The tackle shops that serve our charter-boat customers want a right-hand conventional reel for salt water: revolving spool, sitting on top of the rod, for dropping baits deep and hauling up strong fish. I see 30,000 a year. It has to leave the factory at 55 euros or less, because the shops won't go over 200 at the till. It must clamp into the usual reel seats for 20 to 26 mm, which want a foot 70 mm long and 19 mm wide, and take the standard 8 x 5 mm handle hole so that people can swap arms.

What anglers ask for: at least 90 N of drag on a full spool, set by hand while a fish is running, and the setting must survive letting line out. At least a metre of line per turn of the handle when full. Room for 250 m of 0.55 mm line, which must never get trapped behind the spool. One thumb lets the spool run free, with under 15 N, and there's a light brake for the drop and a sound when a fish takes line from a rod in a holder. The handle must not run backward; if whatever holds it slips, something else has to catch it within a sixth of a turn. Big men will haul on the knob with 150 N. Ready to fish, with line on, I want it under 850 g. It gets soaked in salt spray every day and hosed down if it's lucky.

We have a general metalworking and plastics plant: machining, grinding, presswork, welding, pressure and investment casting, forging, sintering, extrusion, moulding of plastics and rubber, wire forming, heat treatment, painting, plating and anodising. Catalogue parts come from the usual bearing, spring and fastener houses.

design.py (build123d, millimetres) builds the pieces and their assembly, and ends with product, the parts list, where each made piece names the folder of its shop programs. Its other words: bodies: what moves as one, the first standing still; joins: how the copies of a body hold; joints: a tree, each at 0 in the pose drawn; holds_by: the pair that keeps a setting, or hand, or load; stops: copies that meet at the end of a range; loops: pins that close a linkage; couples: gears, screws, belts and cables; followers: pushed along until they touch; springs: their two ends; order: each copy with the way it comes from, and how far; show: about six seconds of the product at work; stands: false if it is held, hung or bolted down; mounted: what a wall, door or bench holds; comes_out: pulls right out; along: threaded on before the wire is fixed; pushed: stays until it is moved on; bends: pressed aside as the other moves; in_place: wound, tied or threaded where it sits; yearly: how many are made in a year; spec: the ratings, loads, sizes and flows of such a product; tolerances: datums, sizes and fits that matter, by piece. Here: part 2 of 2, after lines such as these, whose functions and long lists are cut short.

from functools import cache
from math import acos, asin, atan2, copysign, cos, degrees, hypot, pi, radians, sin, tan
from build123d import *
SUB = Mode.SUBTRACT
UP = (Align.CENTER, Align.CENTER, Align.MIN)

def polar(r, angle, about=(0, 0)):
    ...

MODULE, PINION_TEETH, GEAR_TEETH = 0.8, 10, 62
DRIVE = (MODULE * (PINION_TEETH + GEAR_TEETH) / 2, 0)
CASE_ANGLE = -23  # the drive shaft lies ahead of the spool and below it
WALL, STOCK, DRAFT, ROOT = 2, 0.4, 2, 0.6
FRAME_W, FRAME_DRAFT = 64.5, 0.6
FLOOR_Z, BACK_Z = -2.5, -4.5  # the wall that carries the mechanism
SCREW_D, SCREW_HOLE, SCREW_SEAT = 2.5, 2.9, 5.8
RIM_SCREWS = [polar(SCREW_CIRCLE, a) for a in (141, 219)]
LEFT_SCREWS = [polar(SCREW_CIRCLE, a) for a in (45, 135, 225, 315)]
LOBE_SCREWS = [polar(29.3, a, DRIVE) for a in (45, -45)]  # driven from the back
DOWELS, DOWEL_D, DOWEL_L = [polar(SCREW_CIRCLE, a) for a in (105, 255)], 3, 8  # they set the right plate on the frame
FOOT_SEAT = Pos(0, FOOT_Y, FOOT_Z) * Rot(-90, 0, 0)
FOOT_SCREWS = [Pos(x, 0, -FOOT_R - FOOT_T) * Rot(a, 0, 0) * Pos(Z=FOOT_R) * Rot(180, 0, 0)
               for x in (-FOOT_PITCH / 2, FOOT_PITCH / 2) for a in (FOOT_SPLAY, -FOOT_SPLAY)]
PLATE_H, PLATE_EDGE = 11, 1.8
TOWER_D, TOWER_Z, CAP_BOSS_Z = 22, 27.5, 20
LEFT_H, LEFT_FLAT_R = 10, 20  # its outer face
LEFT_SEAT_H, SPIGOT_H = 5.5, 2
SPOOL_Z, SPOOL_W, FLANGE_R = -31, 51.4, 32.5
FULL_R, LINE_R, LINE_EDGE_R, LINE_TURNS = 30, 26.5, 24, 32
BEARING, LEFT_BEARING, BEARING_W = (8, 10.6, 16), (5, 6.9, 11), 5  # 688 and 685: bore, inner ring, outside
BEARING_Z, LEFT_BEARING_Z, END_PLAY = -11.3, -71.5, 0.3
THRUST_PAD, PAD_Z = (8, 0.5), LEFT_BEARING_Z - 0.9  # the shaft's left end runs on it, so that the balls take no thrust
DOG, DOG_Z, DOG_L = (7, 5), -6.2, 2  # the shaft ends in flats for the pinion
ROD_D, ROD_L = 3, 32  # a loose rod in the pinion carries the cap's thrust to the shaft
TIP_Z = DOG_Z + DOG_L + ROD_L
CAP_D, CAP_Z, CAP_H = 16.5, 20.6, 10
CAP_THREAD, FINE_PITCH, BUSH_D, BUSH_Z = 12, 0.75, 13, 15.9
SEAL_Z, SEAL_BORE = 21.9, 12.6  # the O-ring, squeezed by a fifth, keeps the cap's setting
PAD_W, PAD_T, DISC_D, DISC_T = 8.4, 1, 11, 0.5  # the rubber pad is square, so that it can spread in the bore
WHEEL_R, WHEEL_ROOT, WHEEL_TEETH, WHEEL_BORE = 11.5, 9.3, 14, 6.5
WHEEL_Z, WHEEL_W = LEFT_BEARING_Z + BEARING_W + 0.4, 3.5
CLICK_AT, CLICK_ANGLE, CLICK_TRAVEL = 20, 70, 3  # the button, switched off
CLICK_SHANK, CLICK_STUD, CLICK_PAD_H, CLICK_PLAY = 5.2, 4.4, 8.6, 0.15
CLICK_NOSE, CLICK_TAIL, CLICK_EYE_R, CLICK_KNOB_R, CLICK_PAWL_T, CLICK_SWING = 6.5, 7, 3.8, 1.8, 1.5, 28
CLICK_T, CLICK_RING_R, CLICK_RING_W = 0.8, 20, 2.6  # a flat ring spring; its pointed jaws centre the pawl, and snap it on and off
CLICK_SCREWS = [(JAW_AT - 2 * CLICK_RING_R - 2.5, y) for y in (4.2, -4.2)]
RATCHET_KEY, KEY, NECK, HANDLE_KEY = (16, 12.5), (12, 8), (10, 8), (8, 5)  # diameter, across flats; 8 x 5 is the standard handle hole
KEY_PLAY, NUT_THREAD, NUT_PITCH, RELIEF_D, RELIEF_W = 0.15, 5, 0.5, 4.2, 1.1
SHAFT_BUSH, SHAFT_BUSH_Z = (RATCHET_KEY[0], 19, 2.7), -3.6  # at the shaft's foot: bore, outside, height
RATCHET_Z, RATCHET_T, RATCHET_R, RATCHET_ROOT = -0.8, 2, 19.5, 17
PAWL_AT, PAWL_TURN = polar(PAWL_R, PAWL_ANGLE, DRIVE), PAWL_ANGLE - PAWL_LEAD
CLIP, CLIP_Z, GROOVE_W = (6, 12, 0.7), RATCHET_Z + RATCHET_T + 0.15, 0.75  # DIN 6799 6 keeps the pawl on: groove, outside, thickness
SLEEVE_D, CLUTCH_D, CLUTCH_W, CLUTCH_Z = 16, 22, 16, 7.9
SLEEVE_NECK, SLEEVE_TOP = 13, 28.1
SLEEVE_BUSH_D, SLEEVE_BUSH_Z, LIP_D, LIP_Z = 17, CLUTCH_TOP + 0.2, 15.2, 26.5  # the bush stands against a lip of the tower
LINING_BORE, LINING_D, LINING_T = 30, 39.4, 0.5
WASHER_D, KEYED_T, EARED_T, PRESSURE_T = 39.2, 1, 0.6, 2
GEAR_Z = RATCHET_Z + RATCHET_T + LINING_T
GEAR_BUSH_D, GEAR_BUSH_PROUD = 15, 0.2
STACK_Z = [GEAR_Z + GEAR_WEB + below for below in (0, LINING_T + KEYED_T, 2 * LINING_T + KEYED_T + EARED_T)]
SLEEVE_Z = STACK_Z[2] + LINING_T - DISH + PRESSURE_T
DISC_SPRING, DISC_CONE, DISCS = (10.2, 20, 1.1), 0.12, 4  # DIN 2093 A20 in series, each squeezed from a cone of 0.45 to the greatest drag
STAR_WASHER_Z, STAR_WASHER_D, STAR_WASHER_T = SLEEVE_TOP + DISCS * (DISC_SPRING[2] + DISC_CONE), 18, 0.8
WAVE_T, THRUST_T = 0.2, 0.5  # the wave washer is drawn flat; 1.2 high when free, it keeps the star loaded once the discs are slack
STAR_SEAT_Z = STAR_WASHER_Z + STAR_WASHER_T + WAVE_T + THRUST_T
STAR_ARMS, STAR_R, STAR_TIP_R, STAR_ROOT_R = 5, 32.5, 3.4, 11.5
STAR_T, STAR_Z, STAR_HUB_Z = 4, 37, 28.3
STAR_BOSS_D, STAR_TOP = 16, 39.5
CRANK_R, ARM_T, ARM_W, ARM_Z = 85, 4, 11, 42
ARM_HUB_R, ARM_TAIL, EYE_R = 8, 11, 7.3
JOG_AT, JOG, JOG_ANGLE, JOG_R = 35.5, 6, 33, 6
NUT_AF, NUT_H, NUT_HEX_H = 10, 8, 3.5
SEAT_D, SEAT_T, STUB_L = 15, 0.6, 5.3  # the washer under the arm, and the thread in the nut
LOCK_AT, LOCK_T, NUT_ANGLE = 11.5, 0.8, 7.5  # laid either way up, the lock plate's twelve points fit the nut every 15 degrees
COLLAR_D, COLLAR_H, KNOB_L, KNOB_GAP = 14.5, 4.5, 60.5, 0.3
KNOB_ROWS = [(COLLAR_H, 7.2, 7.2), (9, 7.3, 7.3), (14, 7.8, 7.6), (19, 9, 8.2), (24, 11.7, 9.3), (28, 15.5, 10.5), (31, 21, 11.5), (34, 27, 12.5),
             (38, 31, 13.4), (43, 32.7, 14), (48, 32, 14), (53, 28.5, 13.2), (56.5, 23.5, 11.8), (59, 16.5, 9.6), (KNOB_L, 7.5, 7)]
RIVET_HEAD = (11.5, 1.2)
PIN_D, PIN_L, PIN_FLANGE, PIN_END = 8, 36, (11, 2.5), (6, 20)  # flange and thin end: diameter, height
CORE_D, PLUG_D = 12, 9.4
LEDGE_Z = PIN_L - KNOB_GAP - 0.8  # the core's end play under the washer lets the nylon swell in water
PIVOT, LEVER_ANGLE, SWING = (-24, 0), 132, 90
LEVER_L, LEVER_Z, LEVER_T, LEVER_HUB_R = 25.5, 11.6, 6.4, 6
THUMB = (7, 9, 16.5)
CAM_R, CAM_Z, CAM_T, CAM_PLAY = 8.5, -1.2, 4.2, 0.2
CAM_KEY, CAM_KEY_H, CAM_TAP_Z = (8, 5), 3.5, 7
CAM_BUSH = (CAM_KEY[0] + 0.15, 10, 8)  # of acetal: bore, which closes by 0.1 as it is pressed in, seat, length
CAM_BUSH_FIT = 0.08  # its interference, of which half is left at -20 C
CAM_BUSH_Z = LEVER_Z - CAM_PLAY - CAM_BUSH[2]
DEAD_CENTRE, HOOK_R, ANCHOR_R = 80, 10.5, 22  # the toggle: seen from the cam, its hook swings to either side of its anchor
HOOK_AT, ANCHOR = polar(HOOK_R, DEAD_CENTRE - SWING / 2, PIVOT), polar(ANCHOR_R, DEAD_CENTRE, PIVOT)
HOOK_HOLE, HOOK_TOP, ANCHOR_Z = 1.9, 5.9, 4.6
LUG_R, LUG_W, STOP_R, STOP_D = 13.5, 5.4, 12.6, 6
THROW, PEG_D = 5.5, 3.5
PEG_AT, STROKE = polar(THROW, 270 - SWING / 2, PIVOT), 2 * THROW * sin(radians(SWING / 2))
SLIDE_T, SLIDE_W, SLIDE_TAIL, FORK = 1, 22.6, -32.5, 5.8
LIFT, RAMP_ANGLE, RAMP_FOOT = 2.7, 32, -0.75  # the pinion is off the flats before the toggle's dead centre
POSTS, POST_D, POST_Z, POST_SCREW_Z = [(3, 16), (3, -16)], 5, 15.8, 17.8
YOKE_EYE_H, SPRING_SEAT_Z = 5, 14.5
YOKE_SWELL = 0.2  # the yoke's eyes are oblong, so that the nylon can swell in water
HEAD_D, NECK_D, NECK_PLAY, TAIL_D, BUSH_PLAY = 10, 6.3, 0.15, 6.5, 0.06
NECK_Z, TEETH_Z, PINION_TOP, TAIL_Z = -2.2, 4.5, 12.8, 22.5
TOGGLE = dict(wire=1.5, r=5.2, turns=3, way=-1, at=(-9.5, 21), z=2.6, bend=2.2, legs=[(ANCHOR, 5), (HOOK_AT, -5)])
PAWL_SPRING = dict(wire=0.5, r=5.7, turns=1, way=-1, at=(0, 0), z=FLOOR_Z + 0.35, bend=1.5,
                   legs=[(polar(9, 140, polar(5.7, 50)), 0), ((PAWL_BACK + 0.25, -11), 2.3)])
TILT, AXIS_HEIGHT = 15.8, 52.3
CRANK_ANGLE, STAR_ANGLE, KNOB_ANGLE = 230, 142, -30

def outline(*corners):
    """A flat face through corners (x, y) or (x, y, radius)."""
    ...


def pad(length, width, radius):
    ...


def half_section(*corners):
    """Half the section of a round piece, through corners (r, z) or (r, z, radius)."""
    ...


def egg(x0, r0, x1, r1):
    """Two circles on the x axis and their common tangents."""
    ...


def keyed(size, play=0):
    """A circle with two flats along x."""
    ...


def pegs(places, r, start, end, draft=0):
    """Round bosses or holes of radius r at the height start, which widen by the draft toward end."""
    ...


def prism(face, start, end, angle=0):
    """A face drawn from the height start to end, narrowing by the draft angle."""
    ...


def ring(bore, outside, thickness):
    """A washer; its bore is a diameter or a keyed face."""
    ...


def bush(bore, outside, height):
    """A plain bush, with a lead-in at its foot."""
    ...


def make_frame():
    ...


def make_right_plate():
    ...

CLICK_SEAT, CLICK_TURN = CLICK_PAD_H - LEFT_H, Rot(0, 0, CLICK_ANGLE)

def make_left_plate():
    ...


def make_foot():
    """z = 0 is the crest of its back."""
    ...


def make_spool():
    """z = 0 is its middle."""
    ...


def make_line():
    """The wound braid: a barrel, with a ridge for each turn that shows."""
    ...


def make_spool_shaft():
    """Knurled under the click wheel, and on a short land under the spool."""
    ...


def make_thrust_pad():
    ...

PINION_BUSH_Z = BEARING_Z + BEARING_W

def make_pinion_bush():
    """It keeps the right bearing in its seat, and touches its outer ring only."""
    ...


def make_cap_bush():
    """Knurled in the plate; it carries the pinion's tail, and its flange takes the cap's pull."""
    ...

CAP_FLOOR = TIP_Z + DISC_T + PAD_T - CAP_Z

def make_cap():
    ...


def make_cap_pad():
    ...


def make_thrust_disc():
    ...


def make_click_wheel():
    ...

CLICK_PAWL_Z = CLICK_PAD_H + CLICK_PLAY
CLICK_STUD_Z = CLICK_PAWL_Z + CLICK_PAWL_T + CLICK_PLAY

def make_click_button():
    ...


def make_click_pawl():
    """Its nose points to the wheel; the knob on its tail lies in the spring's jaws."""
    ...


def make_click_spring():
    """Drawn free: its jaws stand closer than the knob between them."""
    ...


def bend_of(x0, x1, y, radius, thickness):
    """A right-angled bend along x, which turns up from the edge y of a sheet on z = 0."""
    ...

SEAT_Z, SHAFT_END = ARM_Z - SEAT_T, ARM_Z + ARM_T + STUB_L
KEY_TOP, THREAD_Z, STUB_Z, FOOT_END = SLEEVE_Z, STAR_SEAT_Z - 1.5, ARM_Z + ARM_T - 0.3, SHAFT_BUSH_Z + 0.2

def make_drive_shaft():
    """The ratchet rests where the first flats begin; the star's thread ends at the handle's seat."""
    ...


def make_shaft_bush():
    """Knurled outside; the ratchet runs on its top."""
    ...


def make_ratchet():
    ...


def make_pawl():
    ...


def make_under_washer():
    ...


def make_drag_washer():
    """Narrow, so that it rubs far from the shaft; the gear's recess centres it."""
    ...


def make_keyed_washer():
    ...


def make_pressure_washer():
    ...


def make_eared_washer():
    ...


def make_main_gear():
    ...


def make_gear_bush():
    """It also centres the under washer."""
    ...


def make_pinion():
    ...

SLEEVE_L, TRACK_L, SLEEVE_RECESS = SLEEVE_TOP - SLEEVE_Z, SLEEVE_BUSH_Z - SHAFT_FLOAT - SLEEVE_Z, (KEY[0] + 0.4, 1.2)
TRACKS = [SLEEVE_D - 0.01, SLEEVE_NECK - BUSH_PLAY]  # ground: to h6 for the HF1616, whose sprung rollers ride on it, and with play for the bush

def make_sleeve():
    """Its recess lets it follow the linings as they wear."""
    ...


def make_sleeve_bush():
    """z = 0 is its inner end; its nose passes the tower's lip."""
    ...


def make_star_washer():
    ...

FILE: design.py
@cache
def star_forging():
    """z = 0 is the middle of its arms."""
    pitch, tip = 360 / STAR_ARMS, STAR_R - STAR_TIP_R
    with BuildPart() as part:
        with BuildSketch(mode=Mode.PRIVATE) as plan:
            add(outline(*[c for k in range(STAR_ARMS) for c in (polar(tip, pitch * k - 3), polar(tip, pitch * k + 3),
                                                                (*polar(STAR_ROOT_R, pitch * (k + 0.5)), 9))]))
            with PolarLocations(tip, STAR_ARMS):
                Circle(STAR_TIP_R)
            fillet(vertices().filter_by(lambda v: tip - STAR_TIP_R < hypot(v.X, v.Y) < tip), 4)
        add([prism(plan.face(), 0, way * STAR_T / 2, 3) for way in (1, -1)])
        fillet(part.edges().group_by(Axis.Z)[0] + part.edges().group_by(Axis.Z)[-1], 0.8)
        low, r = STAR_HUB_Z - STAR_Z - 1, TOWER_D / 2
        revolve(half_section((0, low), (r + 0.05, low, 0.5), (r + 0.45, -STAR_T / 2, 1.5), (r + 2, -STAR_T / 2), (r + 2, 0), (0, 0)))
        add(pegs([(0, 0)], STAR_BOSS_D / 2, STAR_TOP - STAR_Z + 1, 0, 5))
    return part.part


def make_star():
    with BuildPart() as part:
        add(star_forging())
        split(bisect_by=Plane.XY.offset(STAR_HUB_Z - STAR_Z))
        split(bisect_by=Plane.XY.offset(STAR_TOP - STAR_Z), keep=Keep.BOTTOM)
        with Locations(Pos(Z=STAR_HUB_Z - STAR_Z) * Rot(180, 0, 0)):
            CounterBoreHole(NECK[0] / 2, DISC_SPRING[1] / 2 + 0.25, STAR_SEAT_Z - STAR_HUB_Z)
    return part.part


# Handle

JOG_RUN = JOG / tan(radians(JOG_ANGLE))


def arm_plan(eye):
    """The arm's outline, with the knob's eye at that distance from the shaft."""
    with BuildSketch() as sketch:
        add(egg(-ARM_TAIL, ARM_W / 2, 0, ARM_HUB_R))
        add(egg(0, ARM_HUB_R, JOG_AT - 8, ARM_W / 2))
        add(outline((JOG_AT - 8, -ARM_W / 2), (eye, -ARM_W / 2), (eye, ARM_W / 2), (JOG_AT - 8, ARM_W / 2)))
        with Locations((eye, 0)):
            Circle(EYE_R)
        fillet(vertices().filter_by(lambda v: eye - EYE_R < v.X < eye), 10)
        add(keyed(HANDLE_KEY, 0.1), mode=SUB)
    return sketch.face()


def make_arm():
    """z = 0 is its seat on the shaft."""
    shift, start, end = ARM_T * tan(radians(JOG_ANGLE / 2)), -3 * ARM_TAIL, CRANK_R + 2 * EYE_R
    side = outline((start, 0), (JOG_AT, 0, JOG_R), (JOG_AT + JOG_RUN, -JOG, JOG_R + ARM_T), (end, -JOG), (end, ARM_T - JOG),
                   (JOG_AT + JOG_RUN + shift, ARM_T - JOG, JOG_R), (JOG_AT + shift, ARM_T, JOG_R + ARM_T), (start, ARM_T))
    with BuildPart() as part:
        extrude(Plane.XZ * side, 2 * ARM_W, both=True)
        extrude(arm_plan(CRANK_R), 2 * JOG, both=True, mode=Mode.INTERSECT)
        with Locations((LOCK_AT, 0)):
            Hole(SCREW_D / 2)
        with Locations((CRANK_R, 0)):
            Hole(PIN_D / 2 + 0.05)
    return part.part


def make_handle_washer():
    return ring(keyed(HANDLE_KEY, KEY_PLAY), SEAT_D, SEAT_T)


def make_handle_nut():
    r = NUT_AF / 2 - 0.05
    with BuildPart() as part:
        with BuildSketch():
            RegularPolygon(NUT_AF / 2, 6, major_radius=False)
        extrude(amount=NUT_H)
        revolve(half_section((0, 0), (r + 1, 0), (r + 1, NUT_HEX_H - 0.6), (r, NUT_HEX_H), (r, NUT_H - 1), (r - 1, NUT_H), (0, NUT_H)),
                mode=Mode.INTERSECT)
        add(pegs([(0, 0)], NUT_THREAD / 2, 0, STUB_L + 0.8) + pegs([(0, 0)], (NUT_THREAD - NUT_PITCH) / 2, 0, NUT_H - 1.1), mode=SUB)
    return part.part


def make_lock_plate():
    with BuildPart() as part:
        with BuildSketch():
            add(egg(0, ARM_HUB_R - 0.4, LOCK_AT, 3.5))
            for angle in (NUT_ANGLE, NUT_ANGLE + 30):
                RegularPolygon(NUT_AF / 2 + 0.1, 6, major_radius=False, rotation=angle, mode=SUB)
            with Locations((LOCK_AT, 0)):
                Circle(SCREW_HOLE / 2, mode=SUB)
        extrude(amount=LOCK_T)
    return part.part


def knob_pin_profile(tail):
    """z = 0 is the flange's seat on the arm; tail: the corners below the arm."""
    r, (flange, height), end, step = PIN_D / 2, PIN_FLANGE, PIN_END[0] / 2, PIN_END[1]
    return [*tail, (r, 0), (flange / 2, 0), (flange / 2, height), (r, height), (r, step), (end, step + 2), (end, PIN_L - 0.4), (end - 0.4, PIN_L),
            (0, PIN_L)]


def knob_pin(tail):
    with BuildPart() as part:
        revolve(half_section(*knob_pin_profile(tail)))
        add(pegs([(0, 0)], 1.5, PIN_L, PIN_L - 7), mode=SUB)
    return part.part


def make_knob_pin():
    d, h = RIVET_HEAD
    return knob_pin([(0, -ARM_T - h), (d / 2, -ARM_T - h, 1), (d / 2, -ARM_T), (PIN_D / 2, -ARM_T)])

def make_knob_core():
    bore, recess = PIN_END[0] / 2 + 0.15, PIN_FLANGE[1] + 0.1 - KNOB_GAP
    with BuildPart() as part:
        extrude(Plane.XZ * outline((-4, 27), (4, 27), (24, 37, 4), (24, 49, 4), (4, 54), (-4, 54), (-24, 49, 4), (-24, 37, 4)), 1.5, both=True)
        revolve(half_section((0, 0), (COLLAR_D / 2, 0), (COLLAR_D / 2, COLLAR_H), (CORE_D / 2, COLLAR_H), (CORE_D / 2, KNOB_L), (0, KNOB_L)))
        fillet(part.edges().filter_by(Axis.Z).filter_by(lambda e: 1 < abs(e.center().Y) < 2 and abs(e.center().X) < CORE_D / 2), 0.8)
        revolve(half_section((0, 0), (PIN_FLANGE[0] / 2 + 0.15, 0), (PIN_FLANGE[0] / 2 + 0.15, recess), (PIN_D / 2 + 0.4, recess),
                             (PIN_D / 2 + 0.2, PIN_END[1]), (bore + 0.15, PIN_END[1] + 2.5), (bore, LEDGE_Z - 6), (bore, LEDGE_Z),
                             (PLUG_D / 2 - 0.1, LEDGE_Z), (PLUG_D / 2 + 0.12, KNOB_L - 3), (PLUG_D / 2 + 0.12, KNOB_L), (0, KNOB_L)), mode=SUB)
        with Locations(*[Pos(x, 0, 43) * Rot(90, 0, 0) for x in (-15, 15)]):
            Hole(3)
    return part.part


@cache
def knob_body():
    with BuildPart() as part:
        for z, a, b in KNOB_ROWS:
            full = 2 / (2 + 0.6 * (1 - b / a))
            with BuildSketch(Plane.XY.offset(z)):
                with BuildLine():
                    Spline(*[(a * copysign(abs(x) ** full, x), b * copysign(abs(y) ** full, y))
                             for x, y in [polar(1, 22.5 * k + 90) for k in range(16)]], periodic=True)
                make_face()
        loft()
    return part.part


def make_knob_grip():
    with BuildPart() as part:
        add(knob_body())
        add(make_knob_core(), mode=SUB)
        Cylinder(CORE_D / 2 - 0.5, KNOB_L + 1, align=UP, mode=SUB)
    return part.part


def make_knob_plug():
    """Soft, with two barbs that are larger than its seat."""
    r, barb = PLUG_D / 2 + 0.16, PLUG_D / 2 + 0.45
    with BuildPart() as part:
        revolve(half_section((0, 0), (r, 0), (r, -0.8), (barb, -0.8), (r, -1.9), (barb, -1.9), (r - 0.1, -3), (r - 1.1, -3), (r - 1.2, -1.3),
                             (0, -1.3)))
    return part.part


# Free-spool clutch

def make_lever():
    """z = 0 is the face toward the plate; the thumb pad hangs over the rim."""
    along, across, height = THUMB
    plan = outline((-LEVER_HUB_R, -LEVER_HUB_R, 5.9), (1, -LEVER_HUB_R, 9), (LEVER_L - 10, -across / 2, 20), (LEVER_L + along / 2, -across / 2, 3.2),
                   (LEVER_L + along / 2, across / 2, 3.2), (LEVER_L - 10, across / 2, 20), (1, LEVER_HUB_R, 9), (-LEVER_HUB_R, LEVER_HUB_R, 5.9))
    with BuildPart() as part:
        add(prism(plan, LEVER_T / 2, LEVER_T, DRAFT))
        fillet(part.edges().group_by(Axis.Z)[-1], 2.4)
        add(prism(plan, LEVER_T / 2, 0, DRAFT))
        add(prism(Pos(LEVER_L) * pad(along, across, 3.2), LEVER_T / 2, LEVER_T - height, DRAFT))
        fillet(part.edges().group_by(Axis.Z)[0], 2.5)
        add(prism(keyed(CAM_KEY, 0.1), 0, CAM_KEY_H, 1), mode=SUB)
        with Locations((0, 0, LEVER_T)):
            CounterBoreHole(SCREW_HOLE / 2, SCREW_SEAT / 2, 1.6)
    return part.part


def make_cam():
    """Drawn at its dead centre, with the peg at -y; its lug meets the stops and carries the spring's hook."""
    top, hub, hook = CAM_Z + CAM_T, CAM_BUSH_Z - CAM_PLAY, [polar(HOOK_R, DEAD_CENTRE)]
    with BuildPart() as part:
        with BuildSketch(Plane.XY.offset(CAM_Z)):
            Circle(CAM_R)
            with Locations(polar(LUG_R / 2, DEAD_CENTRE)):
                RectangleRounded(LUG_R, LUG_W + 0.3, 1.2, DEAD_CENTRE)
        extrude(amount=CAM_T, taper=DRAFT)
        add(pegs([(0, -THROW)], PEG_D / 2, CAM_Z, FLOOR_Z - 0.2))
        chamfer(part.edges().sort_by(Axis.Z)[0], 0.3)
        add(pegs([(0, 0)], CAM_BUSH[1] / 2, top, hub) + pegs(hook, LUG_W / 2 - 0.2, top, HOOK_TOP, -DRAFT))
        add(pegs([(0, 0)], CAM_KEY[0] / 2 - 0.04, hub, LEVER_Z - 0.3, -0.5))
        add(prism(Rot(0, 0, LEVER_ANGLE + SWING / 2) * keyed((CAM_KEY[0] - 0.15, CAM_KEY[1]), -0.1), LEVER_Z - 0.3, LEVER_Z + CAM_KEY_H, 1))
        add(pegs(hook, HOOK_HOLE / 2 - 0.1, CAM_Z, HOOK_TOP, 1) + pegs([(0, 0)], 1.4, CAM_TAP_Z, CAM_Z, 1.5), mode=SUB)
        add(pegs([(0, 0)], SCREW_D / 2, LEVER_Z + CAM_KEY_H, CAM_TAP_Z), mode=SUB)
    return part.part


def make_cam_bush():
    """Pressed in from outside; it lies captive between the cam's hub and the lever."""
    return bush(CAM_BUSH[0], CAM_BUSH[1] + CAM_BUSH_FIT, CAM_BUSH[2])


RAMP_TOP = RAMP_FOOT - LIFT / tan(radians(RAMP_ANGLE))
WING = (-14, 2)  # where the ramps' flanges begin and end; they reach back to the fork's root, clear of the cam's lug


def slide_base():
    half = SLIDE_W / 2 - 2 * SLIDE_T
    side = [(-FORK - STROKE, FORK, 5), (WING[1], FORK, 0.8), (WING[1], half), (SLIDE_TAIL, half, 2)]
    return side + [(x, -y, *r) for x, y, *r in side[::-1]]


def slide_wing():
    low = -0.2 - FLOOR_Z
    return [(WING[0], 2 * SLIDE_T), (WING[1], 2 * SLIDE_T), (WING[1], low), (RAMP_FOOT + 0.2 / tan(radians(RAMP_ANGLE)), low, 1),
            (RAMP_TOP, LIFT - FLOOR_Z, 1), (RAMP_TOP - 3, LIFT - FLOOR_Z, 1), (RAMP_TOP - 5, 4, 1), (WING[0], 4, 1)]


def make_slide():
    with BuildPart() as part:
        add(bend_of(*WING, SLIDE_W / 2 - 2 * SLIDE_T, SLIDE_T, SLIDE_T))
        extrude(Plane.XZ.offset(-SLIDE_W / 2) * outline(*slide_wing()), SLIDE_T, dir=(0, -1, 0))
        mirror(about=Plane.XZ)
        with BuildSketch():
            add(outline(*slide_base()))
            with Locations((PEG_AT[0], (PEG_AT[1] - THROW) / 2)):
                SlotOverall(THROW + PEG_AT[1] + PEG_D + 1, PEG_D + 0.3, rotation=90, mode=SUB)
        extrude(amount=SLIDE_T)
    return part.part


def make_yoke():
    (x, y), heel, top = POSTS[0], RAMP_FOOT + 0.5, TEETH_Z - NECK_PLAY
    with BuildPart() as part:
        extrude(Plane.XZ * outline((heel, 0), (x, 0), (x - 0.1, top), (heel - 2.9, top), (heel - 3, 3 * tan(radians(RAMP_ANGLE)))), y - 1, both=True)
        add(pegs([(0, 0)], 7.5, 0, top, -1) + pegs([(0, 0)], FORK - 0.4, 0, NECK_Z + NECK_PLAY, -1) + pegs(POSTS, 4.2, 0, YOKE_EYE_H, -1))
        extrude(outline((x, -8), (8, -8), (8, 8), (x, 8)), 10, both=True, mode=SUB)
        with BuildSketch():
            with Locations((5, 0)):
                SlotCenterToCenter(10, NECK_D + 0.4)
            with Locations(*[(x, s * (y + YOKE_SWELL / 2)) for s in (1, -1)]):
                SlotCenterToCenter(YOKE_SWELL, POST_D + 0.24, rotation=90)
        extrude(amount=10, both=True, mode=SUB)
    return part.part


def make_yoke_post():
    """Knurled in the frame."""
    r = POST_D / 2 + 0.015
    with BuildPart() as part:
        revolve(half_section((0, BACK_Z), (r - 0.3, BACK_Z), (r, BACK_Z + 0.5), (r, POST_Z - 0.3), (r - 0.3, POST_Z), (0, POST_Z)))
        add(pegs([(0, 0)], SCREW_D / 2, POST_Z, POST_Z - 5), mode=SUB)
    return part.part


YOKE_SPRING = dict(wire=0.5, outer=6.6, active_coils=5, free_length=14, fitted_length=SPRING_SEAT_Z - YOKE_EYE_H)


def make_yoke_spring():
    # The coil is drawn as a tube
    return ring(YOKE_SPRING["outer"] - 2 * YOKE_SPRING["wire"], YOKE_SPRING["outer"], YOKE_SPRING["fitted_length"])


def wire_path(spring):
    """About the coil's middle: each leg's tip, the place where it meets the coil, and its hook; then the angle that the coil winds."""
    legs, angles = [], []
    for ((x, y), hook), end in zip(spring["legs"], (1, -1)):
        x, y = x - spring["at"][0], y - spring["at"][1]
        angles.append(degrees(atan2(y, x) + end * spring["way"] * acos(spring["r"] / hypot(x, y))))
        legs.append((Vector(x, y), Vector(polar(spring["r"], angles[-1])), hook))
    wound = (angles[1] - angles[0]) * spring["way"] % 360 + 360 * spring["turns"]
    rise = Vector(0, 0, (spring["wire"] + 0.05) * wound / 360)
    return [legs[0], (legs[1][0] + rise, legs[1][1] + rise, legs[1][2])], wound


def wire_spring(spring):
    # The close-wound coil is drawn as a tube
    wire, (legs, _) = spring["wire"], wire_path(spring)
    with BuildPart() as part:
        add(Pos(Z=-wire / 2 - 0.02) * ring(2 * spring["r"] - wire - 0.04, 2 * spring["r"] + wire + 0.04, legs[1][0].Z + wire + 0.04))
        for tip, root, hook in legs:
            with BuildLine() as path:
                FilletPolyline(root, tip, tip + (0, 0, hook), radius=spring["bend"]) if hook else Line(root, tip)
            with BuildSketch(Plane(root, z_dir=tip - root)):
                Circle(wire / 2)
            sweep(path=path.line)
    return part.part


def make_toggle_spring():
    return wire_spring(TOGGLE)


def make_pawl_spring():
    return wire_spring(PAWL_SPRING)


# Bought parts

def screw(length, d=SCREW_D, head=(5, 2.1)):
    """A pan head with a cross recess."""
    with BuildPart() as part:
        revolve(half_section((0, -length), (d / 2 - 0.3, -length), (d / 2, 0.3 - length), (d / 2, 0), (head[0] / 2, 0),
                             (head[0] / 2, head[1], 0.6 * head[1]), (0, head[1])))
        with Locations((0, 0, head[1])):
            for angle in (0, 90):
                Box(d, d / 4, head[1], rotation=(0, 0, angle), mode=SUB)
    return part.part


def sunk_screw(length):
    """ISO 7046 M2.5: the head is 4.7 across and 1.5 high."""
    with BuildPart() as part:
        revolve(half_section((0, -length), (SCREW_D / 2, -length), (SCREW_D / 2, -1.5), (2.35, -0.4), (2.35, 0), (0, 0)))
        for angle in (0, 90):
            Box(SCREW_D, 0.6, 2, rotation=(0, 0, angle), mode=SUB)
    return part.part


def pin(d, length):
    with BuildPart() as part:
        Cylinder(d / 2, length, align=UP)
        chamfer(part.edges().filter_by(GeomType.CIRCLE), d / 10)
    return part.part


def e_clip():
    with BuildPart() as part:
        add(ring(*CLIP))
        Box(CLIP[1], 0.88 * CLIP[0], 2, align=(Align.MIN, Align.CENTER, Align.CENTER), mode=SUB)
    return part.part


def o_ring(bore, cord):
    with BuildPart() as part:
        Torus((bore + cord) / 2, cord / 2)
    return part.part


def disc_spring():
    (bore, outside, t), h = DISC_SPRING, DISC_CONE
    with BuildPart() as part:
        revolve(half_section((bore / 2, 0), (outside / 2, h), (outside / 2, h + t), (bore / 2, t)))
    return part.part


REEL = Pos(Z=AXIS_HEIGHT) * Location(Plane.YZ) * Rot(0, 0, -TILT)
CASE = REEL * Rot(0, 0, CASE_ANGLE)
CRANK = CASE * Pos(*DRIVE) * Rot(0, 0, CRANK_ANGLE)
KNOB = CRANK * Pos(CRANK_R, 0, ARM_Z + ARM_T - JOG + KNOB_GAP) * Rot(0, 0, KNOB_ANGLE)
LEVER = CASE * Pos(*PIVOT, LEVER_Z) * Rot(0, 0, LEVER_ANGLE)
FOOT = REEL * FOOT_SEAT
CLICKER = REEL * CLICK_TURN * Pos(Z=-FRAME_W - LEFT_H)
CLICK = CLICKER * Pos(CLICK_AT)
FLIP = Rot(180, 0, 0)


def at(place, x=0, y=0, z=0):
    return [round(v, 3) for v in (place * Pos(x, y, z)).position]


def toward(place, x=0, y=0, z=0):
    return [round(a - b, 5) for a, b in zip((place * Pos(x, y, z)).position, place.position)]


SHAFT = CASE * Pos(*DRIVE)
PINION = CASE * Rot(0, 0, 180 / PINION_TEETH)  # a gap of the pinion faces a tooth of the gear
PAWL = CASE * Pos(*PAWL_AT) * Rot(0, 0, PAWL_TURN)
DISC_PLACES = [Pos(Z=SLEEVE_TOP + (k + k % 2) * (DISC_SPRING[2] + DISC_CONE)) * Rot(180 * (k % 2), 0, 0) for k in range(DISCS)]

if __name__ == "__main__":
    assembly = Compound(children=[
        REEL * make_frame(),  # Frame-1
        CASE * make_right_plate(),  # Right plate-1
        REEL * Pos(Z=-FRAME_W) * make_left_plate(),  # Left plate-1
        FOOT * make_foot(),  # Foot-1
        *[FOOT * place * sunk_screw(8) for place in FOOT_SCREWS],  # Foot screw, thread lock
        *[CASE * Pos(*p, -DOWEL_L / 2) * pin(DOWEL_D, DOWEL_L) for p in DOWELS],  # Dowel
        *[CASE * Pos(*p, PLATE_H) * screw(16) for p in RIM_SCREWS],  # Rim screw
        *[REEL * Pos(*p, -FRAME_W - LEFT_SEAT_H) * FLIP * screw(10) for p in LEFT_SCREWS],  # Plate screw
        *[CASE * Pos(*p, BACK_Z) * FLIP * screw(10) for p in LOBE_SCREWS],  # Plate screw
        LEVER * Pos(Z=LEVER_T - 1.6) * screw(8),  # Lever screw, thread lock-1
        *[CASE * Pos(*p, POST_SCREW_Z) * screw(5) for p in POSTS],  # Short screw
        *[CLICKER * Pos(*p, CLICK_PAD_H + CLICK_T) * screw(5) for p in CLICK_SCREWS],  # Short screw
        REEL * Pos(Z=SPOOL_Z) * make_spool(),  # Spool-1
        REEL * Pos(Z=SPOOL_Z) * make_line(),  # Line-1
        PINION * make_spool_shaft(),  # Spool shaft-1
        CASE * Pos(Z=BEARING_Z) * ring(*BEARING[:2], BEARING_W),  # Bearing inner ring-1
        CASE * Pos(Z=BEARING_Z) * ring(*BEARING[1:], BEARING_W),  # Bearing outer ring-1
        CASE * Pos(Z=PINION_BUSH_Z) * make_pinion_bush(),  # Pinion bush-1
        CASE * Pos(Z=PAD_Z) * make_thrust_pad(),  # Thrust pad-1
        CASE * Pos(Z=TIP_Z - ROD_L) * pin(ROD_D, ROD_L),  # Push rod-1
        CASE * Pos(Z=LEFT_BEARING_Z) * ring(*LEFT_BEARING[:2], BEARING_W),  # Left bearing inner ring-1
        CASE * Pos(Z=LEFT_BEARING_Z) * ring(*LEFT_BEARING[1:], BEARING_W),  # Left bearing outer ring-1
        CASE * make_cap_bush(),  # Cap bush-1
        CASE * Pos(Z=SEAL_Z) * o_ring(11, 1),  # O-ring-1
        CASE * Pos(Z=TIP_Z) * make_thrust_disc(),  # Thrust disc-1
        CASE * Pos(Z=TIP_Z + DISC_T) * make_cap_pad(),  # Cap pad-1
        CASE * Pos(Z=CAP_Z) * make_cap(),  # Tension cap-1
        REEL * Rot(0, 0, CLICK_ANGLE + 180 / WHEEL_TEETH) * Pos(Z=WHEEL_Z) * make_click_wheel(),  # Click wheel-1
        CLICK * make_click_button(),  # Click button-1
        CLICK * Pos(Z=CLICK_PAWL_Z) * make_click_pawl(),  # Click pawl-1
        CLICKER * Pos(Z=CLICK_PAD_H) * make_click_spring(),  # Click spring-1
        CLICK * Pos(Z=CLICK_STUD_Z) * ring(2.7, 6, 0.5),  # Click washer-1
        CLICK * Pos(Z=CLICK_STUD_Z + 0.5) * screw(6.5, 2.2, (4.2, 1.8)),  # Click screw-1
        SHAFT * Pos(Z=SHAFT_BUSH_Z) * make_shaft_bush(),  # Shaft bush-1
        CRANK * make_drive_shaft(),  # Drive shaft-1
        SHAFT * Pos(Z=RATCHET_Z) * Rot(0, 0, PAWL_TURN) * make_ratchet(),  # Ratchet-1
        PAWL * Pos(Z=RATCHET_Z) * make_pawl(),  # Pawl-1
        PAWL * Pos(Z=PAWL_SPRING["z"]) * make_pawl_spring(),  # Pawl spring-1
        PAWL * Pos(Z=CLIP_Z) * e_clip(),  # Pawl clip-1
        SHAFT * Pos(Z=GEAR_Z - LINING_T) * make_under_washer(),  # Under washer-1
        SHAFT * Pos(Z=GEAR_Z) * make_main_gear(),  # Main gear-1
        SHAFT * Pos(Z=GEAR_Z - GEAR_BUSH_PROUD) * make_gear_bush(),  # Gear bush-1
        *[SHAFT * Pos(Z=z) * make_drag_washer() for z in STACK_Z],  # Drag washer
        CRANK * Pos(Z=STACK_Z[0] + LINING_T) * make_keyed_washer(),  # Keyed washer-1
        SHAFT * Pos(Z=STACK_Z[1] + LINING_T) * make_eared_washer(),  # Eared washer-1
        CRANK * Pos(Z=SLEEVE_Z - PRESSURE_T) * make_pressure_washer(),  # Pressure washer-1
        CRANK * Pos(Z=SLEEVE_Z) * make_sleeve(),  # Sleeve-1

        SHAFT * Pos(Z=CLUTCH_Z) * ring(SLEEVE_D, CLUTCH_D, CLUTCH_W),  # Roller clutch-1
        SHAFT * Pos(Z=SLEEVE_BUSH_Z) * make_sleeve_bush(),  # Sleeve bush-1
        *[SHAFT * place * disc_spring() for place in DISC_PLACES],  # Disc spring
        CRANK * Pos(Z=STAR_WASHER_Z) * make_star_washer(),  # Star washer-1
        SHAFT * Pos(Z=STAR_WASHER_Z + STAR_WASHER_T) * ring(10.2, 16, WAVE_T),  # Wave washer-1
        SHAFT * Pos(Z=STAR_SEAT_Z - THRUST_T) * ring(10.2, STAR_WASHER_D, THRUST_T),  # Thrust washer-1
        SHAFT * Pos(Z=STAR_Z) * Rot(0, 0, STAR_ANGLE) * make_star(),  # Star-1
        CRANK * Pos(Z=SEAT_Z) * make_handle_washer(),  # Handle washer-1
        CRANK * Pos(Z=ARM_Z) * make_arm(),  # Handle arm-1
        CRANK * Pos(Z=ARM_Z + ARM_T) * Rot(0, 0, NUT_ANGLE) * make_handle_nut(),  # Handle nut-1
        CRANK * Pos(Z=ARM_Z + ARM_T) * make_lock_plate(),  # Lock plate-1
        CRANK * Pos(LOCK_AT, 0, ARM_Z + ARM_T + LOCK_T) * screw(4, head=(4.7, 1.4)),  # Lock screw, thread lock-1
        KNOB * Pos(Z=-KNOB_GAP) * make_knob_pin(),  # Knob pin-1
        KNOB * make_knob_core(),  # Knob core-1
        KNOB * make_knob_grip(),  # Knob grip-1
        KNOB * Pos(Z=PIN_L - KNOB_GAP) * ring(3.2, 9, 0.8),  # Knob washer-1
        KNOB * Pos(Z=PIN_L - KNOB_GAP + 0.8) * screw(6, 3, (5.6, 2.4)),  # Knob screw, thread lock-1
        KNOB * Pos(Z=KNOB_L) * make_knob_plug(),  # Knob plug-1
        LEVER * make_lever(),  # Lever-1
        CASE * Pos(*PIVOT) * Rot(0, 0, -SWING / 2) * make_cam(),  # Cam-1
        CASE * Pos(*PIVOT, CAM_BUSH_Z) * make_cam_bush(),  # Cam bush-1
        CASE * Pos(*TOGGLE["at"], TOGGLE["z"]) * make_toggle_spring(),  # Toggle spring-1
        CASE * Pos(Z=FLOOR_Z) * make_slide(),  # Slide-1
        CASE * make_yoke(),  # Yoke-1
        *[CASE * Pos(*p) * make_yoke_post() for p in POSTS],  # Yoke post
        *[CASE * Pos(*p, YOKE_EYE_H) * make_yoke_spring() for p in POSTS],  # Yoke spring
        PINION * make_pinion(),  # Pinion-1
    ])


def made(name, material, finish, **more):
    return {name: {"folder": name.lower().replace(" ", "_"), "material": material, "finish": finish, **more}}


def bought(name, what, finish="stainless steel", **more):
    return {name: {"bought": what, "finish": finish, **more}}


def copies(name, *numbers):
    return [f"{name}-{n}" for n in numbers]


def put(*names, way=(1, 0, 0), travel=70):
    return {"put": [n if n[0] == "@" or n[-1].isdigit() else n + "-1" for n in names], "from": way, "travel": travel}


def thread(male, d, pitch, start, end):
    return [{"male": male, "d": d, "pitch": pitch, "from": [0, 0, start], "to": [0, 0, end]}]


GREATEST_DRAG, WINDING_PULL, HAND, THUMB_PUSH = 107, 30, 150, 80  # newtons: in the line of a full spool, on the knob, on the lever
RATIO = GEAR_TEETH / PINION_TEETH
RIGHT, LEFT, BELOW = (1, 0, 0), (-1, 0, 0), toward(REEL, y=-1)
SILVER, STEEL = "aluminium", "stainless steel"
SHEET, BAR, SPRING, HARDENED = "stainless steel 304", "stainless steel 303", "stainless spring steel 301", "stainless steel 420"
BRONZE, MARINE = "phosphor bronze", "stainless steel 316"
LINING = "fabric"

product = {
    "name": "Star drag fishing reel",
    "yearly": 30000,
    "pieces": {
        **made("Frame", "aluminium A380", SILVER),
        **made("Right plate", "aluminium A380", SILVER),
        **made("Left plate", "aluminium A380", SILVER),
        **made("Foot", MARINE, STEEL),
        **made("Spool", "aluminium 6061-T6", "gold"),
        **made("Spool shaft", HARDENED, STEEL),
        **made("Thrust pad", BRONZE, "bronze"),
        # Bushes in aluminium are barrel tinned against salt water, and greased
        **made("Pinion bush", BRONZE, "tin"),
        **made("Cap bush", BRONZE, "tin", threads=thread(True, CAP_THREAD, FINE_PITCH, SEAL_Z + 0.65, TIP_Z - 0.8)),
        **made("Tension cap", "aluminium 6061-T6", "aluminium", threads=thread(False, CAP_THREAD, FINE_PITCH, SEAL_Z - CAP_Z + 1.4, CAP_FLOOR - 1.2)),
        **made("Cap pad", "rubber NBR", "black rubber"),
        **made("Thrust disc", BRONZE, "bronze"),
        **made("Click wheel", "acetal (POM)", "white plastic"),
        **made("Click button", "acetal (POM)", "black plastic"),
        **made("Click pawl", HARDENED, STEEL),
        **made("Click spring", SPRING, STEEL, flexible=True),
        **made("Drive shaft", HARDENED, STEEL,
               threads=thread(True, NECK[0], FINE_PITCH, THREAD_Z, SEAT_Z) + thread(True, NUT_THREAD, NUT_PITCH, STUB_Z + RELIEF_W, SHAFT_END)),
        **made("Shaft bush", BRONZE, "tin"),
        **made("Sleeve bush", BRONZE, "tin"),
        **made("Gear bush", BRONZE, "bronze"),
        **made("Ratchet", HARDENED, STEEL),
        **made("Pawl", HARDENED, STEEL),
        **made("Pawl spring", SPRING, STEEL, flexible=True),
        **made("Under washer", LINING, "#2b2b2b plastic"),
        **made("Drag washer", LINING, "#2b2b2b plastic"),
        **made("Keyed washer", SPRING, STEEL),
        **made("Eared washer", SPRING, STEEL),
        **made("Pressure washer", HARDENED, STEEL),
        **made("Main gear", HARDENED, STEEL),
        **made("Pinion", HARDENED, STEEL),
        **made("Sleeve", HARDENED, STEEL),
        **made("Star washer", SPRING, STEEL),
        # The star's thread is greased
        **made("Star", "brass CW617N", "chrome", threads=thread(False, NECK[0], FINE_PITCH, STAR_SEAT_Z - STAR_Z, STAR_TOP - STAR_Z)),
        **made("Handle washer", SPRING, STEEL),
        **made("Handle arm", HARDENED, "chrome"),
        **made("Handle nut", "brass C360", "chrome", threads=thread(False, NUT_THREAD, NUT_PITCH, 0, STUB_L + 0.8)),
        **made("Lock plate", MARINE, STEEL),
        **made("Knob pin", MARINE, STEEL, set=True),
        **made("Knob core", "PA6", "#262626 plastic"),
        **made("Knob grip", "rubber EPDM", "#303030 plastic"),
        **made("Knob plug", "TPE", "#262626 plastic"),
        **made("Lever", "aluminium A380", "#8c8b88 paint"),
        **made("Cam", "zinc", "nickel"),
        **made("Cam bush", "acetal (POM)", "black plastic"),
        **made("Toggle spring", SPRING, STEEL, flexible=True),
        **made("Slide", SHEET, STEEL),  # of quarter hard strip
        **made("Yoke", "PA6-GF30", "white plastic"),
        **made("Yoke post", BAR, STEEL),
        **made("Yoke spring", SHEET, STEEL),
        **bought("Foot screw, thread lock", "ISO7046 M2.5x8 A4", material=MARINE, threads=thread(True, SCREW_D, 0.45, -1.5, -8)),
        **bought("Dowel", "ISO2338 3x8"),
        **bought("Push rod", "ISO2338 3x32"),
        **bought("Pawl clip", "DIN6799 6", flexible=True),
        **bought("Click washer", "ISO7089 M2.5"),
        **bought("Rim screw", "ISO7045 M2.5x16"),
        **bought("Plate screw", "ISO7045 M2.5x10"),
        **bought("Lever screw, thread lock", "ISO7045 M2.5x8"),
        **bought("Short screw", "ISO7045 M2.5x5"),
        **bought("Lock screw, thread lock", "ISO7380 M2.5x4"),
        **bought("Click screw", "TAPPING 2.2x6.5"),
        **bought("Knob screw, thread lock", "ISO7045 M3x6"),
        **bought("Knob washer", "ISO7093 M3 large washer A4", material=MARINE),
        **bought("Bearing inner ring", "BEARING 688"),
        **bought("Bearing outer ring", "BEARING 688"),
        **bought("Left bearing inner ring", "BEARING 685"),
        **bought("Left bearing outer ring", "BEARING 685"),
        **bought("Roller clutch", "drawn cup roller clutch HF1616, 16 x 22 x 16, 20.5 N m, stainless", material="stainless steel 420", grams=18),
        **bought("Disc spring", "disc spring DIN 2093 A20, stainless", material=SPRING),
        **bought("Wave washer", "wave washer 10.2 x 16 x 0.2, free height 1.2, stainless", material=SPRING),
        **bought("Thrust washer", "plastic thrust washer 10 x 18 x 0.5", "black plastic", material="acetal (POM)"),
        **bought("O-ring", "ORING 11x1", "black rubber"),
        **bought("Line", "braided polyethylene fishing line 0.45 mm, 300 m", "#66784f plastic", material="HDPE", grams=40),
    },
    "bodies": {
        "frame": ["Frame-1"],
        # The linings lie loose and may slip on either face; each is listed with one neighbour
        "crank": ["Drive shaft-1", "Ratchet-1", "Under washer-1", "Keyed washer-1", "Pressure washer-1", "Sleeve-1",
                  *copies("Disc spring", 1, 2, 3, 4), "Star washer-1", "Wave washer-1", "Thrust washer-1", "Handle washer-1", "Handle arm-1",
                  "Handle nut-1", "Lock plate-1", "Lock screw, thread lock-1", "Knob pin-1", "Knob washer-1", "Knob screw, thread lock-1"],
        "gear": ["Main gear-1", "Gear bush-1", "Eared washer-1", *copies("Drag washer", 1, 2, 3)],
        "star": ["Star-1"],
        "knob": ["Knob core-1", "Knob grip-1", "Knob plug-1"],
        "pawl": ["Pawl-1"],
        "lever": ["Cam-1", "Lever-1", "Lever screw, thread lock-1"],
        "slide": ["Slide-1"],
        "yoke": ["Yoke-1"],
        "pinion": ["Pinion-1"],
        "spool": ["Spool shaft-1", "Spool-1", "Line-1", "Click wheel-1", "Bearing inner ring-1", "Left bearing inner ring-1", "Push rod-1"],
        "cap": ["Tension cap-1", "Cap pad-1"],
        "clicker": ["Click button-1", "Click washer-1", "Click screw-1"],
        "click pawl": ["Click pawl-1"],
    },
    "joins": [
        ["Line-1", "Spool-1", "linked"],  # knotted round the spool
        ["Spool-1", "Spool shaft-1", "press"], ["Click wheel-1", "Spool shaft-1", "press"],
        ["Bearing outer ring-1", "Frame-1", "press"], ["Left bearing outer ring-1", "Left plate-1", "press"], ["Shaft bush-1", "Frame-1", "press"],
        ["Yoke post-1", "Frame-1", "press"], ["Yoke post-2", "Frame-1", "press"], ["Pinion bush-1", "Frame-1", "press"],
        ["Dowel-1", "Frame-1", "press"], ["Dowel-2", "Frame-1", "press"], ["Gear bush-1", "Main gear-1", "press"],
        ["Cam bush-1", "Right plate-1", "press"], ["Pawl clip-1", "Frame-1", "snap"],
        ["Cap bush-1", "Right plate-1", "press"], ["Roller clutch-1", "Right plate-1", "press"], ["Sleeve bush-1", "Right plate-1", "press"],
        ["Knob pin-1", "Handle arm-1", "stake"], ["Knob grip-1", "Knob core-1", "overmould"], ["Knob plug-1", "Knob core-1", "press"],
    ],
    "joints": [
        # The crank turns in the frame, and the gear slips on it. Roller clutch and pawl, not the hand, keep the crank from turning back.
        {"name": "wind", "type": "hinge", "on": "frame", "moves": "gear", "at": at(SHAFT, z=CLUTCH_Z), "axis": LEFT, "holds_by": "hand"},
        {"name": "drag", "type": "hinge", "on": "gear", "moves": "crank", "at": at(SHAFT, z=GEAR_Z), "axis": LEFT,
         "holds_by": ["Drag washer-1", "Keyed washer-1"]},
        {"name": "star", "type": "screw", "on": "crank", "moves": "star", "at": at(SHAFT, z=STAR_Z), "axis": RIGHT, "pitch": FINE_PITCH,
         "range": [0, 360 * (SEAT_Z - STAR_TOP) / FINE_PITCH], "holds_by": ["Thrust washer-1", "Star-1"]},
        {"name": "knob", "type": "hinge", "on": "crank", "moves": "knob", "at": at(KNOB, z=PIN_L / 2), "axis": RIGHT},
        {"name": "pawl", "type": "hinge", "on": "frame", "moves": "pawl", "at": at(PAWL, z=RATCHET_Z), "axis": RIGHT, "range": [-1, 10]},
        {"name": "lever", "type": "hinge", "on": "frame", "moves": "lever", "at": at(LEVER), "axis": RIGHT, "range": [0, SWING],
         "holds_by": ["Toggle spring-1", "Cam-1"]},
        {"name": "slide", "type": "slide", "on": "frame", "moves": "slide", "at": at(CASE, z=FLOOR_Z), "axis": toward(CASE, x=1),
         "range": [0, STROKE]},
        {"name": "yoke", "type": "slide", "on": "frame", "moves": "yoke", "at": at(CASE), "axis": RIGHT, "range": [0, LIFT]},
        {"name": "spool", "type": "hinge", "on": "frame", "moves": "spool", "at": at(CASE, z=SPOOL_Z), "axis": RIGHT},
        {"name": "pinion", "type": "hinge", "on": "yoke", "moves": "pinion", "at": at(CASE), "axis": RIGHT},
        {"name": "cap", "type": "screw", "on": "frame", "moves": "cap", "at": at(CASE, z=CAP_Z), "axis": RIGHT, "pitch": FINE_PITCH,
         "range": [-360 * PAD_T / 4 / FINE_PITCH, 360 * (TIP_Z - SEAL_Z - 2) / FINE_PITCH], "comes_out": True,
         "holds_by": ["O-ring-1", "Tension cap-1"]},
        {"name": "clicker", "type": "slide", "on": "frame", "moves": "clicker", "at": at(CLICK), "axis": toward(CLICK, x=-1),
         "range": [0, CLICK_TRAVEL], "holds_by": ["Click spring-1", "Click pawl-1"]},
        {"name": "click", "type": "hinge", "on": "clicker", "moves": "click pawl", "at": at(CLICK, z=CLICK_PAWL_Z), "axis": RIGHT,
         "range": [-CLICK_SWING, CLICK_SWING], "holds_by": ["Click spring-1", "Click pawl-1"]},
    ],
    "stops": [*[{"joint": "lever", "at": a, "between": ["Cam-1", "Right plate-1"]} for a in (0, SWING)],
              *[{"joint": "clicker", "at": a, "between": ["Click button-1", "Left plate-1"]} for a in (0, CLICK_TRAVEL)]],
    "loops": [{"between": ["slide", "lever"], "type": "slot", "at": at(CASE, *PEG_AT, FLOOR_Z + SLIDE_T / 2), "axis": RIGHT,
               "along": toward(CASE, y=1)},
              {"between": ["pinion", "spool"], "type": "slot", "at": at(PINION, 2, 0, DOG_Z + DOG_L / 2), "axis": toward(PINION, x=1), "along": RIGHT}],
    "couples": [
        {"follows": "pinion", "drive": "wind", "ratio": RATIO, "between": ["Pinion-1", "Main gear-1"]},
    ],
    "followers": [{"joint": "pawl", "between": ["Pawl-1", "Ratchet-1"], "toward": -1},
                  {"joint": "yoke", "between": ["Yoke-1", "Slide-1"], "toward": -1},
                  {"joint": "click", "between": ["Click pawl-1", "Click wheel-1"], "pushed": True}],
    "bends": [["Click spring-1", "Click pawl-1"]],
    "springs": [
        *[{"copy": f"Yoke spring-{k + 1}", "from": ["yoke", at(CASE, *p, YOKE_EYE_H)], "to": ["frame", at(CASE, *p, SPRING_SEAT_Z)]}
          for k, p in enumerate(POSTS)],
        {"copy": "Toggle spring-1", "from": ["lever", at(CASE, *HOOK_AT, HOOK_TOP - 1)], "to": ["frame", at(CASE, *ANCHOR, ANCHOR_Z + 1)]},
        {"copy": "Pawl spring-1", "from": ["frame", at(PAWL, *PAWL_SPRING["legs"][0][0], PAWL_SPRING["z"])],
         "to": ["pawl", at(PAWL, *PAWL_SPRING["legs"][1][0], RATCHET_Z + 1)]},
    ],
    "order": [
        {"put": ["Frame-1"]}, put("Foot", way=BELOW),
        *[put(f"Foot screw, thread lock-{k + 1}", way=toward(FOOT * place, z=1), travel=20) for k, place in enumerate(FOOT_SCREWS)],
        put("Bearing outer ring", "Bearing inner ring"), put("Pinion bush"),
        put("Shaft bush", *copies("Yoke post", 1, 2), *copies("Dowel", 1, 2)), put("Drive shaft"), put("Ratchet"),
        put("Pawl spring"), put("Pawl"), put("Pawl clip", way=toward(PAWL, x=-1), travel=10), put("Slide"),
        {"group": "yoke", "steps": [{"put": ["Yoke-1"]}, put("Pinion", way=toward(CASE, x=1))]},
        put("@yoke"), put(*copies("Yoke spring", 1, 2)),
        {"group": "gear", "steps": [{"put": ["Main gear-1"]}, put("Gear bush")]},
        *[put(n) for n in ("Under washer", "@gear", "Drag washer-1", "Keyed washer", "Drag washer-2", "Eared washer", "Drag washer-3",
                           "Pressure washer", "Sleeve")],
        {"group": "cover", "steps": [{"put": ["Right plate-1"]}, put("Sleeve bush", way=LEFT), put("Roller clutch", way=LEFT),
                                     put("Cap bush", way=LEFT), put("Cam bush", "O-ring"), put("Toggle spring", way=LEFT), put("Cam", way=LEFT),
                                     put("Lever"), put("Lever screw, thread lock")]},
        put("@cover"), put(*copies("Rim screw", 1, 2), *copies("Short screw", 1, 2)), put(*copies("Plate screw", 5, 6), way=LEFT, travel=20),
        *[put(n) for n in copies("Disc spring", 1, 2, 3, 4)], *[put(n) for n in ("Star washer", "Wave washer", "Thrust washer", "Star", "Handle washer")],
        {"group": "handle", "steps": [{"put": ["Handle arm-1"]}, put("Knob pin"),
                                      {"group": "knob", "steps": [{"put": ["Knob core-1"]}, put("Knob grip")]},  # moulded on
                                      put("@knob"), put("Knob washer"), put("Knob screw, thread lock"), put("Knob plug")]},
        put("@handle"), put("Handle nut"), put("Lock plate"), put("Lock screw, thread lock"),
        {"group": "spool", "steps": [{"put": ["Spool shaft-1"]}, put("Spool", way=LEFT), put("Click wheel", way=LEFT)]},
        put("@spool", way=LEFT, travel=110),
        {"group": "left side", "steps": [{"put": ["Left plate-1"]}, put("Thrust pad"), put("Left bearing outer ring", "Left bearing inner ring"),
                                         put("Click button", way=LEFT), put("Click spring"), put(*copies("Short screw", 3, 4)), put("Click pawl"),
                                         put("Click washer"), put("Click screw")]},
        put("@left side", way=LEFT), put(*copies("Plate screw", 1, 2, 3, 4), way=LEFT),
        {"group": "cap", "steps": [{"put": ["Tension cap-1"]}, put("Cap pad", way=LEFT), put("Thrust disc", way=LEFT)]},
        put("Push rod"), put("@cap"),
        {"put": ["Line-1"], "in_place": "wound"},
    ],
    "show": [
        {"move": {"wind": 720, "knob": 720}, "seconds": 3, "steady": True},
        {"move": {"star": 360}, "seconds": 0.6}, {"move": {"wind": 630, "drag": 90}, "seconds": 0.8, "steady": True},
        {"move": {"star": 0}, "seconds": 0.6},
        {"move": {"lever": SWING}, "seconds": 0.8}, {"move": {"lever": 0}, "seconds": 0.8},
    ],
    "spec": {
        "grams": 760, "use": "outdoor, wet, salt water",  # with its line
        "work": [{"drive": "wind", "by": "hand", "out": "spool", "travel": 360 * RATIO, "newtons": WINDING_PULL * FULL_R},
                 {"drive": "lever", "by": "finger", "out": "yoke", "travel": LIFT}],
        "loads": [{"on": "Spool-1", "newtons": GREATEST_DRAG, "way": toward(REEL, x=1)},
                  {"joint": "wind", "newton_metres": round(GREATEST_DRAG * FULL_R * RATIO / 1000, 1)},
                  {"on": "Knob core-1", "newtons": HAND, "way": toward(CRANK, y=-1)}, {"joint": "lever", "newtons": THUMB_PUSH}],
    },
    "tolerances": {"Sleeve": {"features": [{"at": [TRACKS[0] / 2, 0, TRACK_L / 2], "size": [0, round(SLEEVE_D - TRACKS[0], 2)], "ra": 0.4}]}},
    "stands": False,
    "mounted": ["Foot-1"],
}
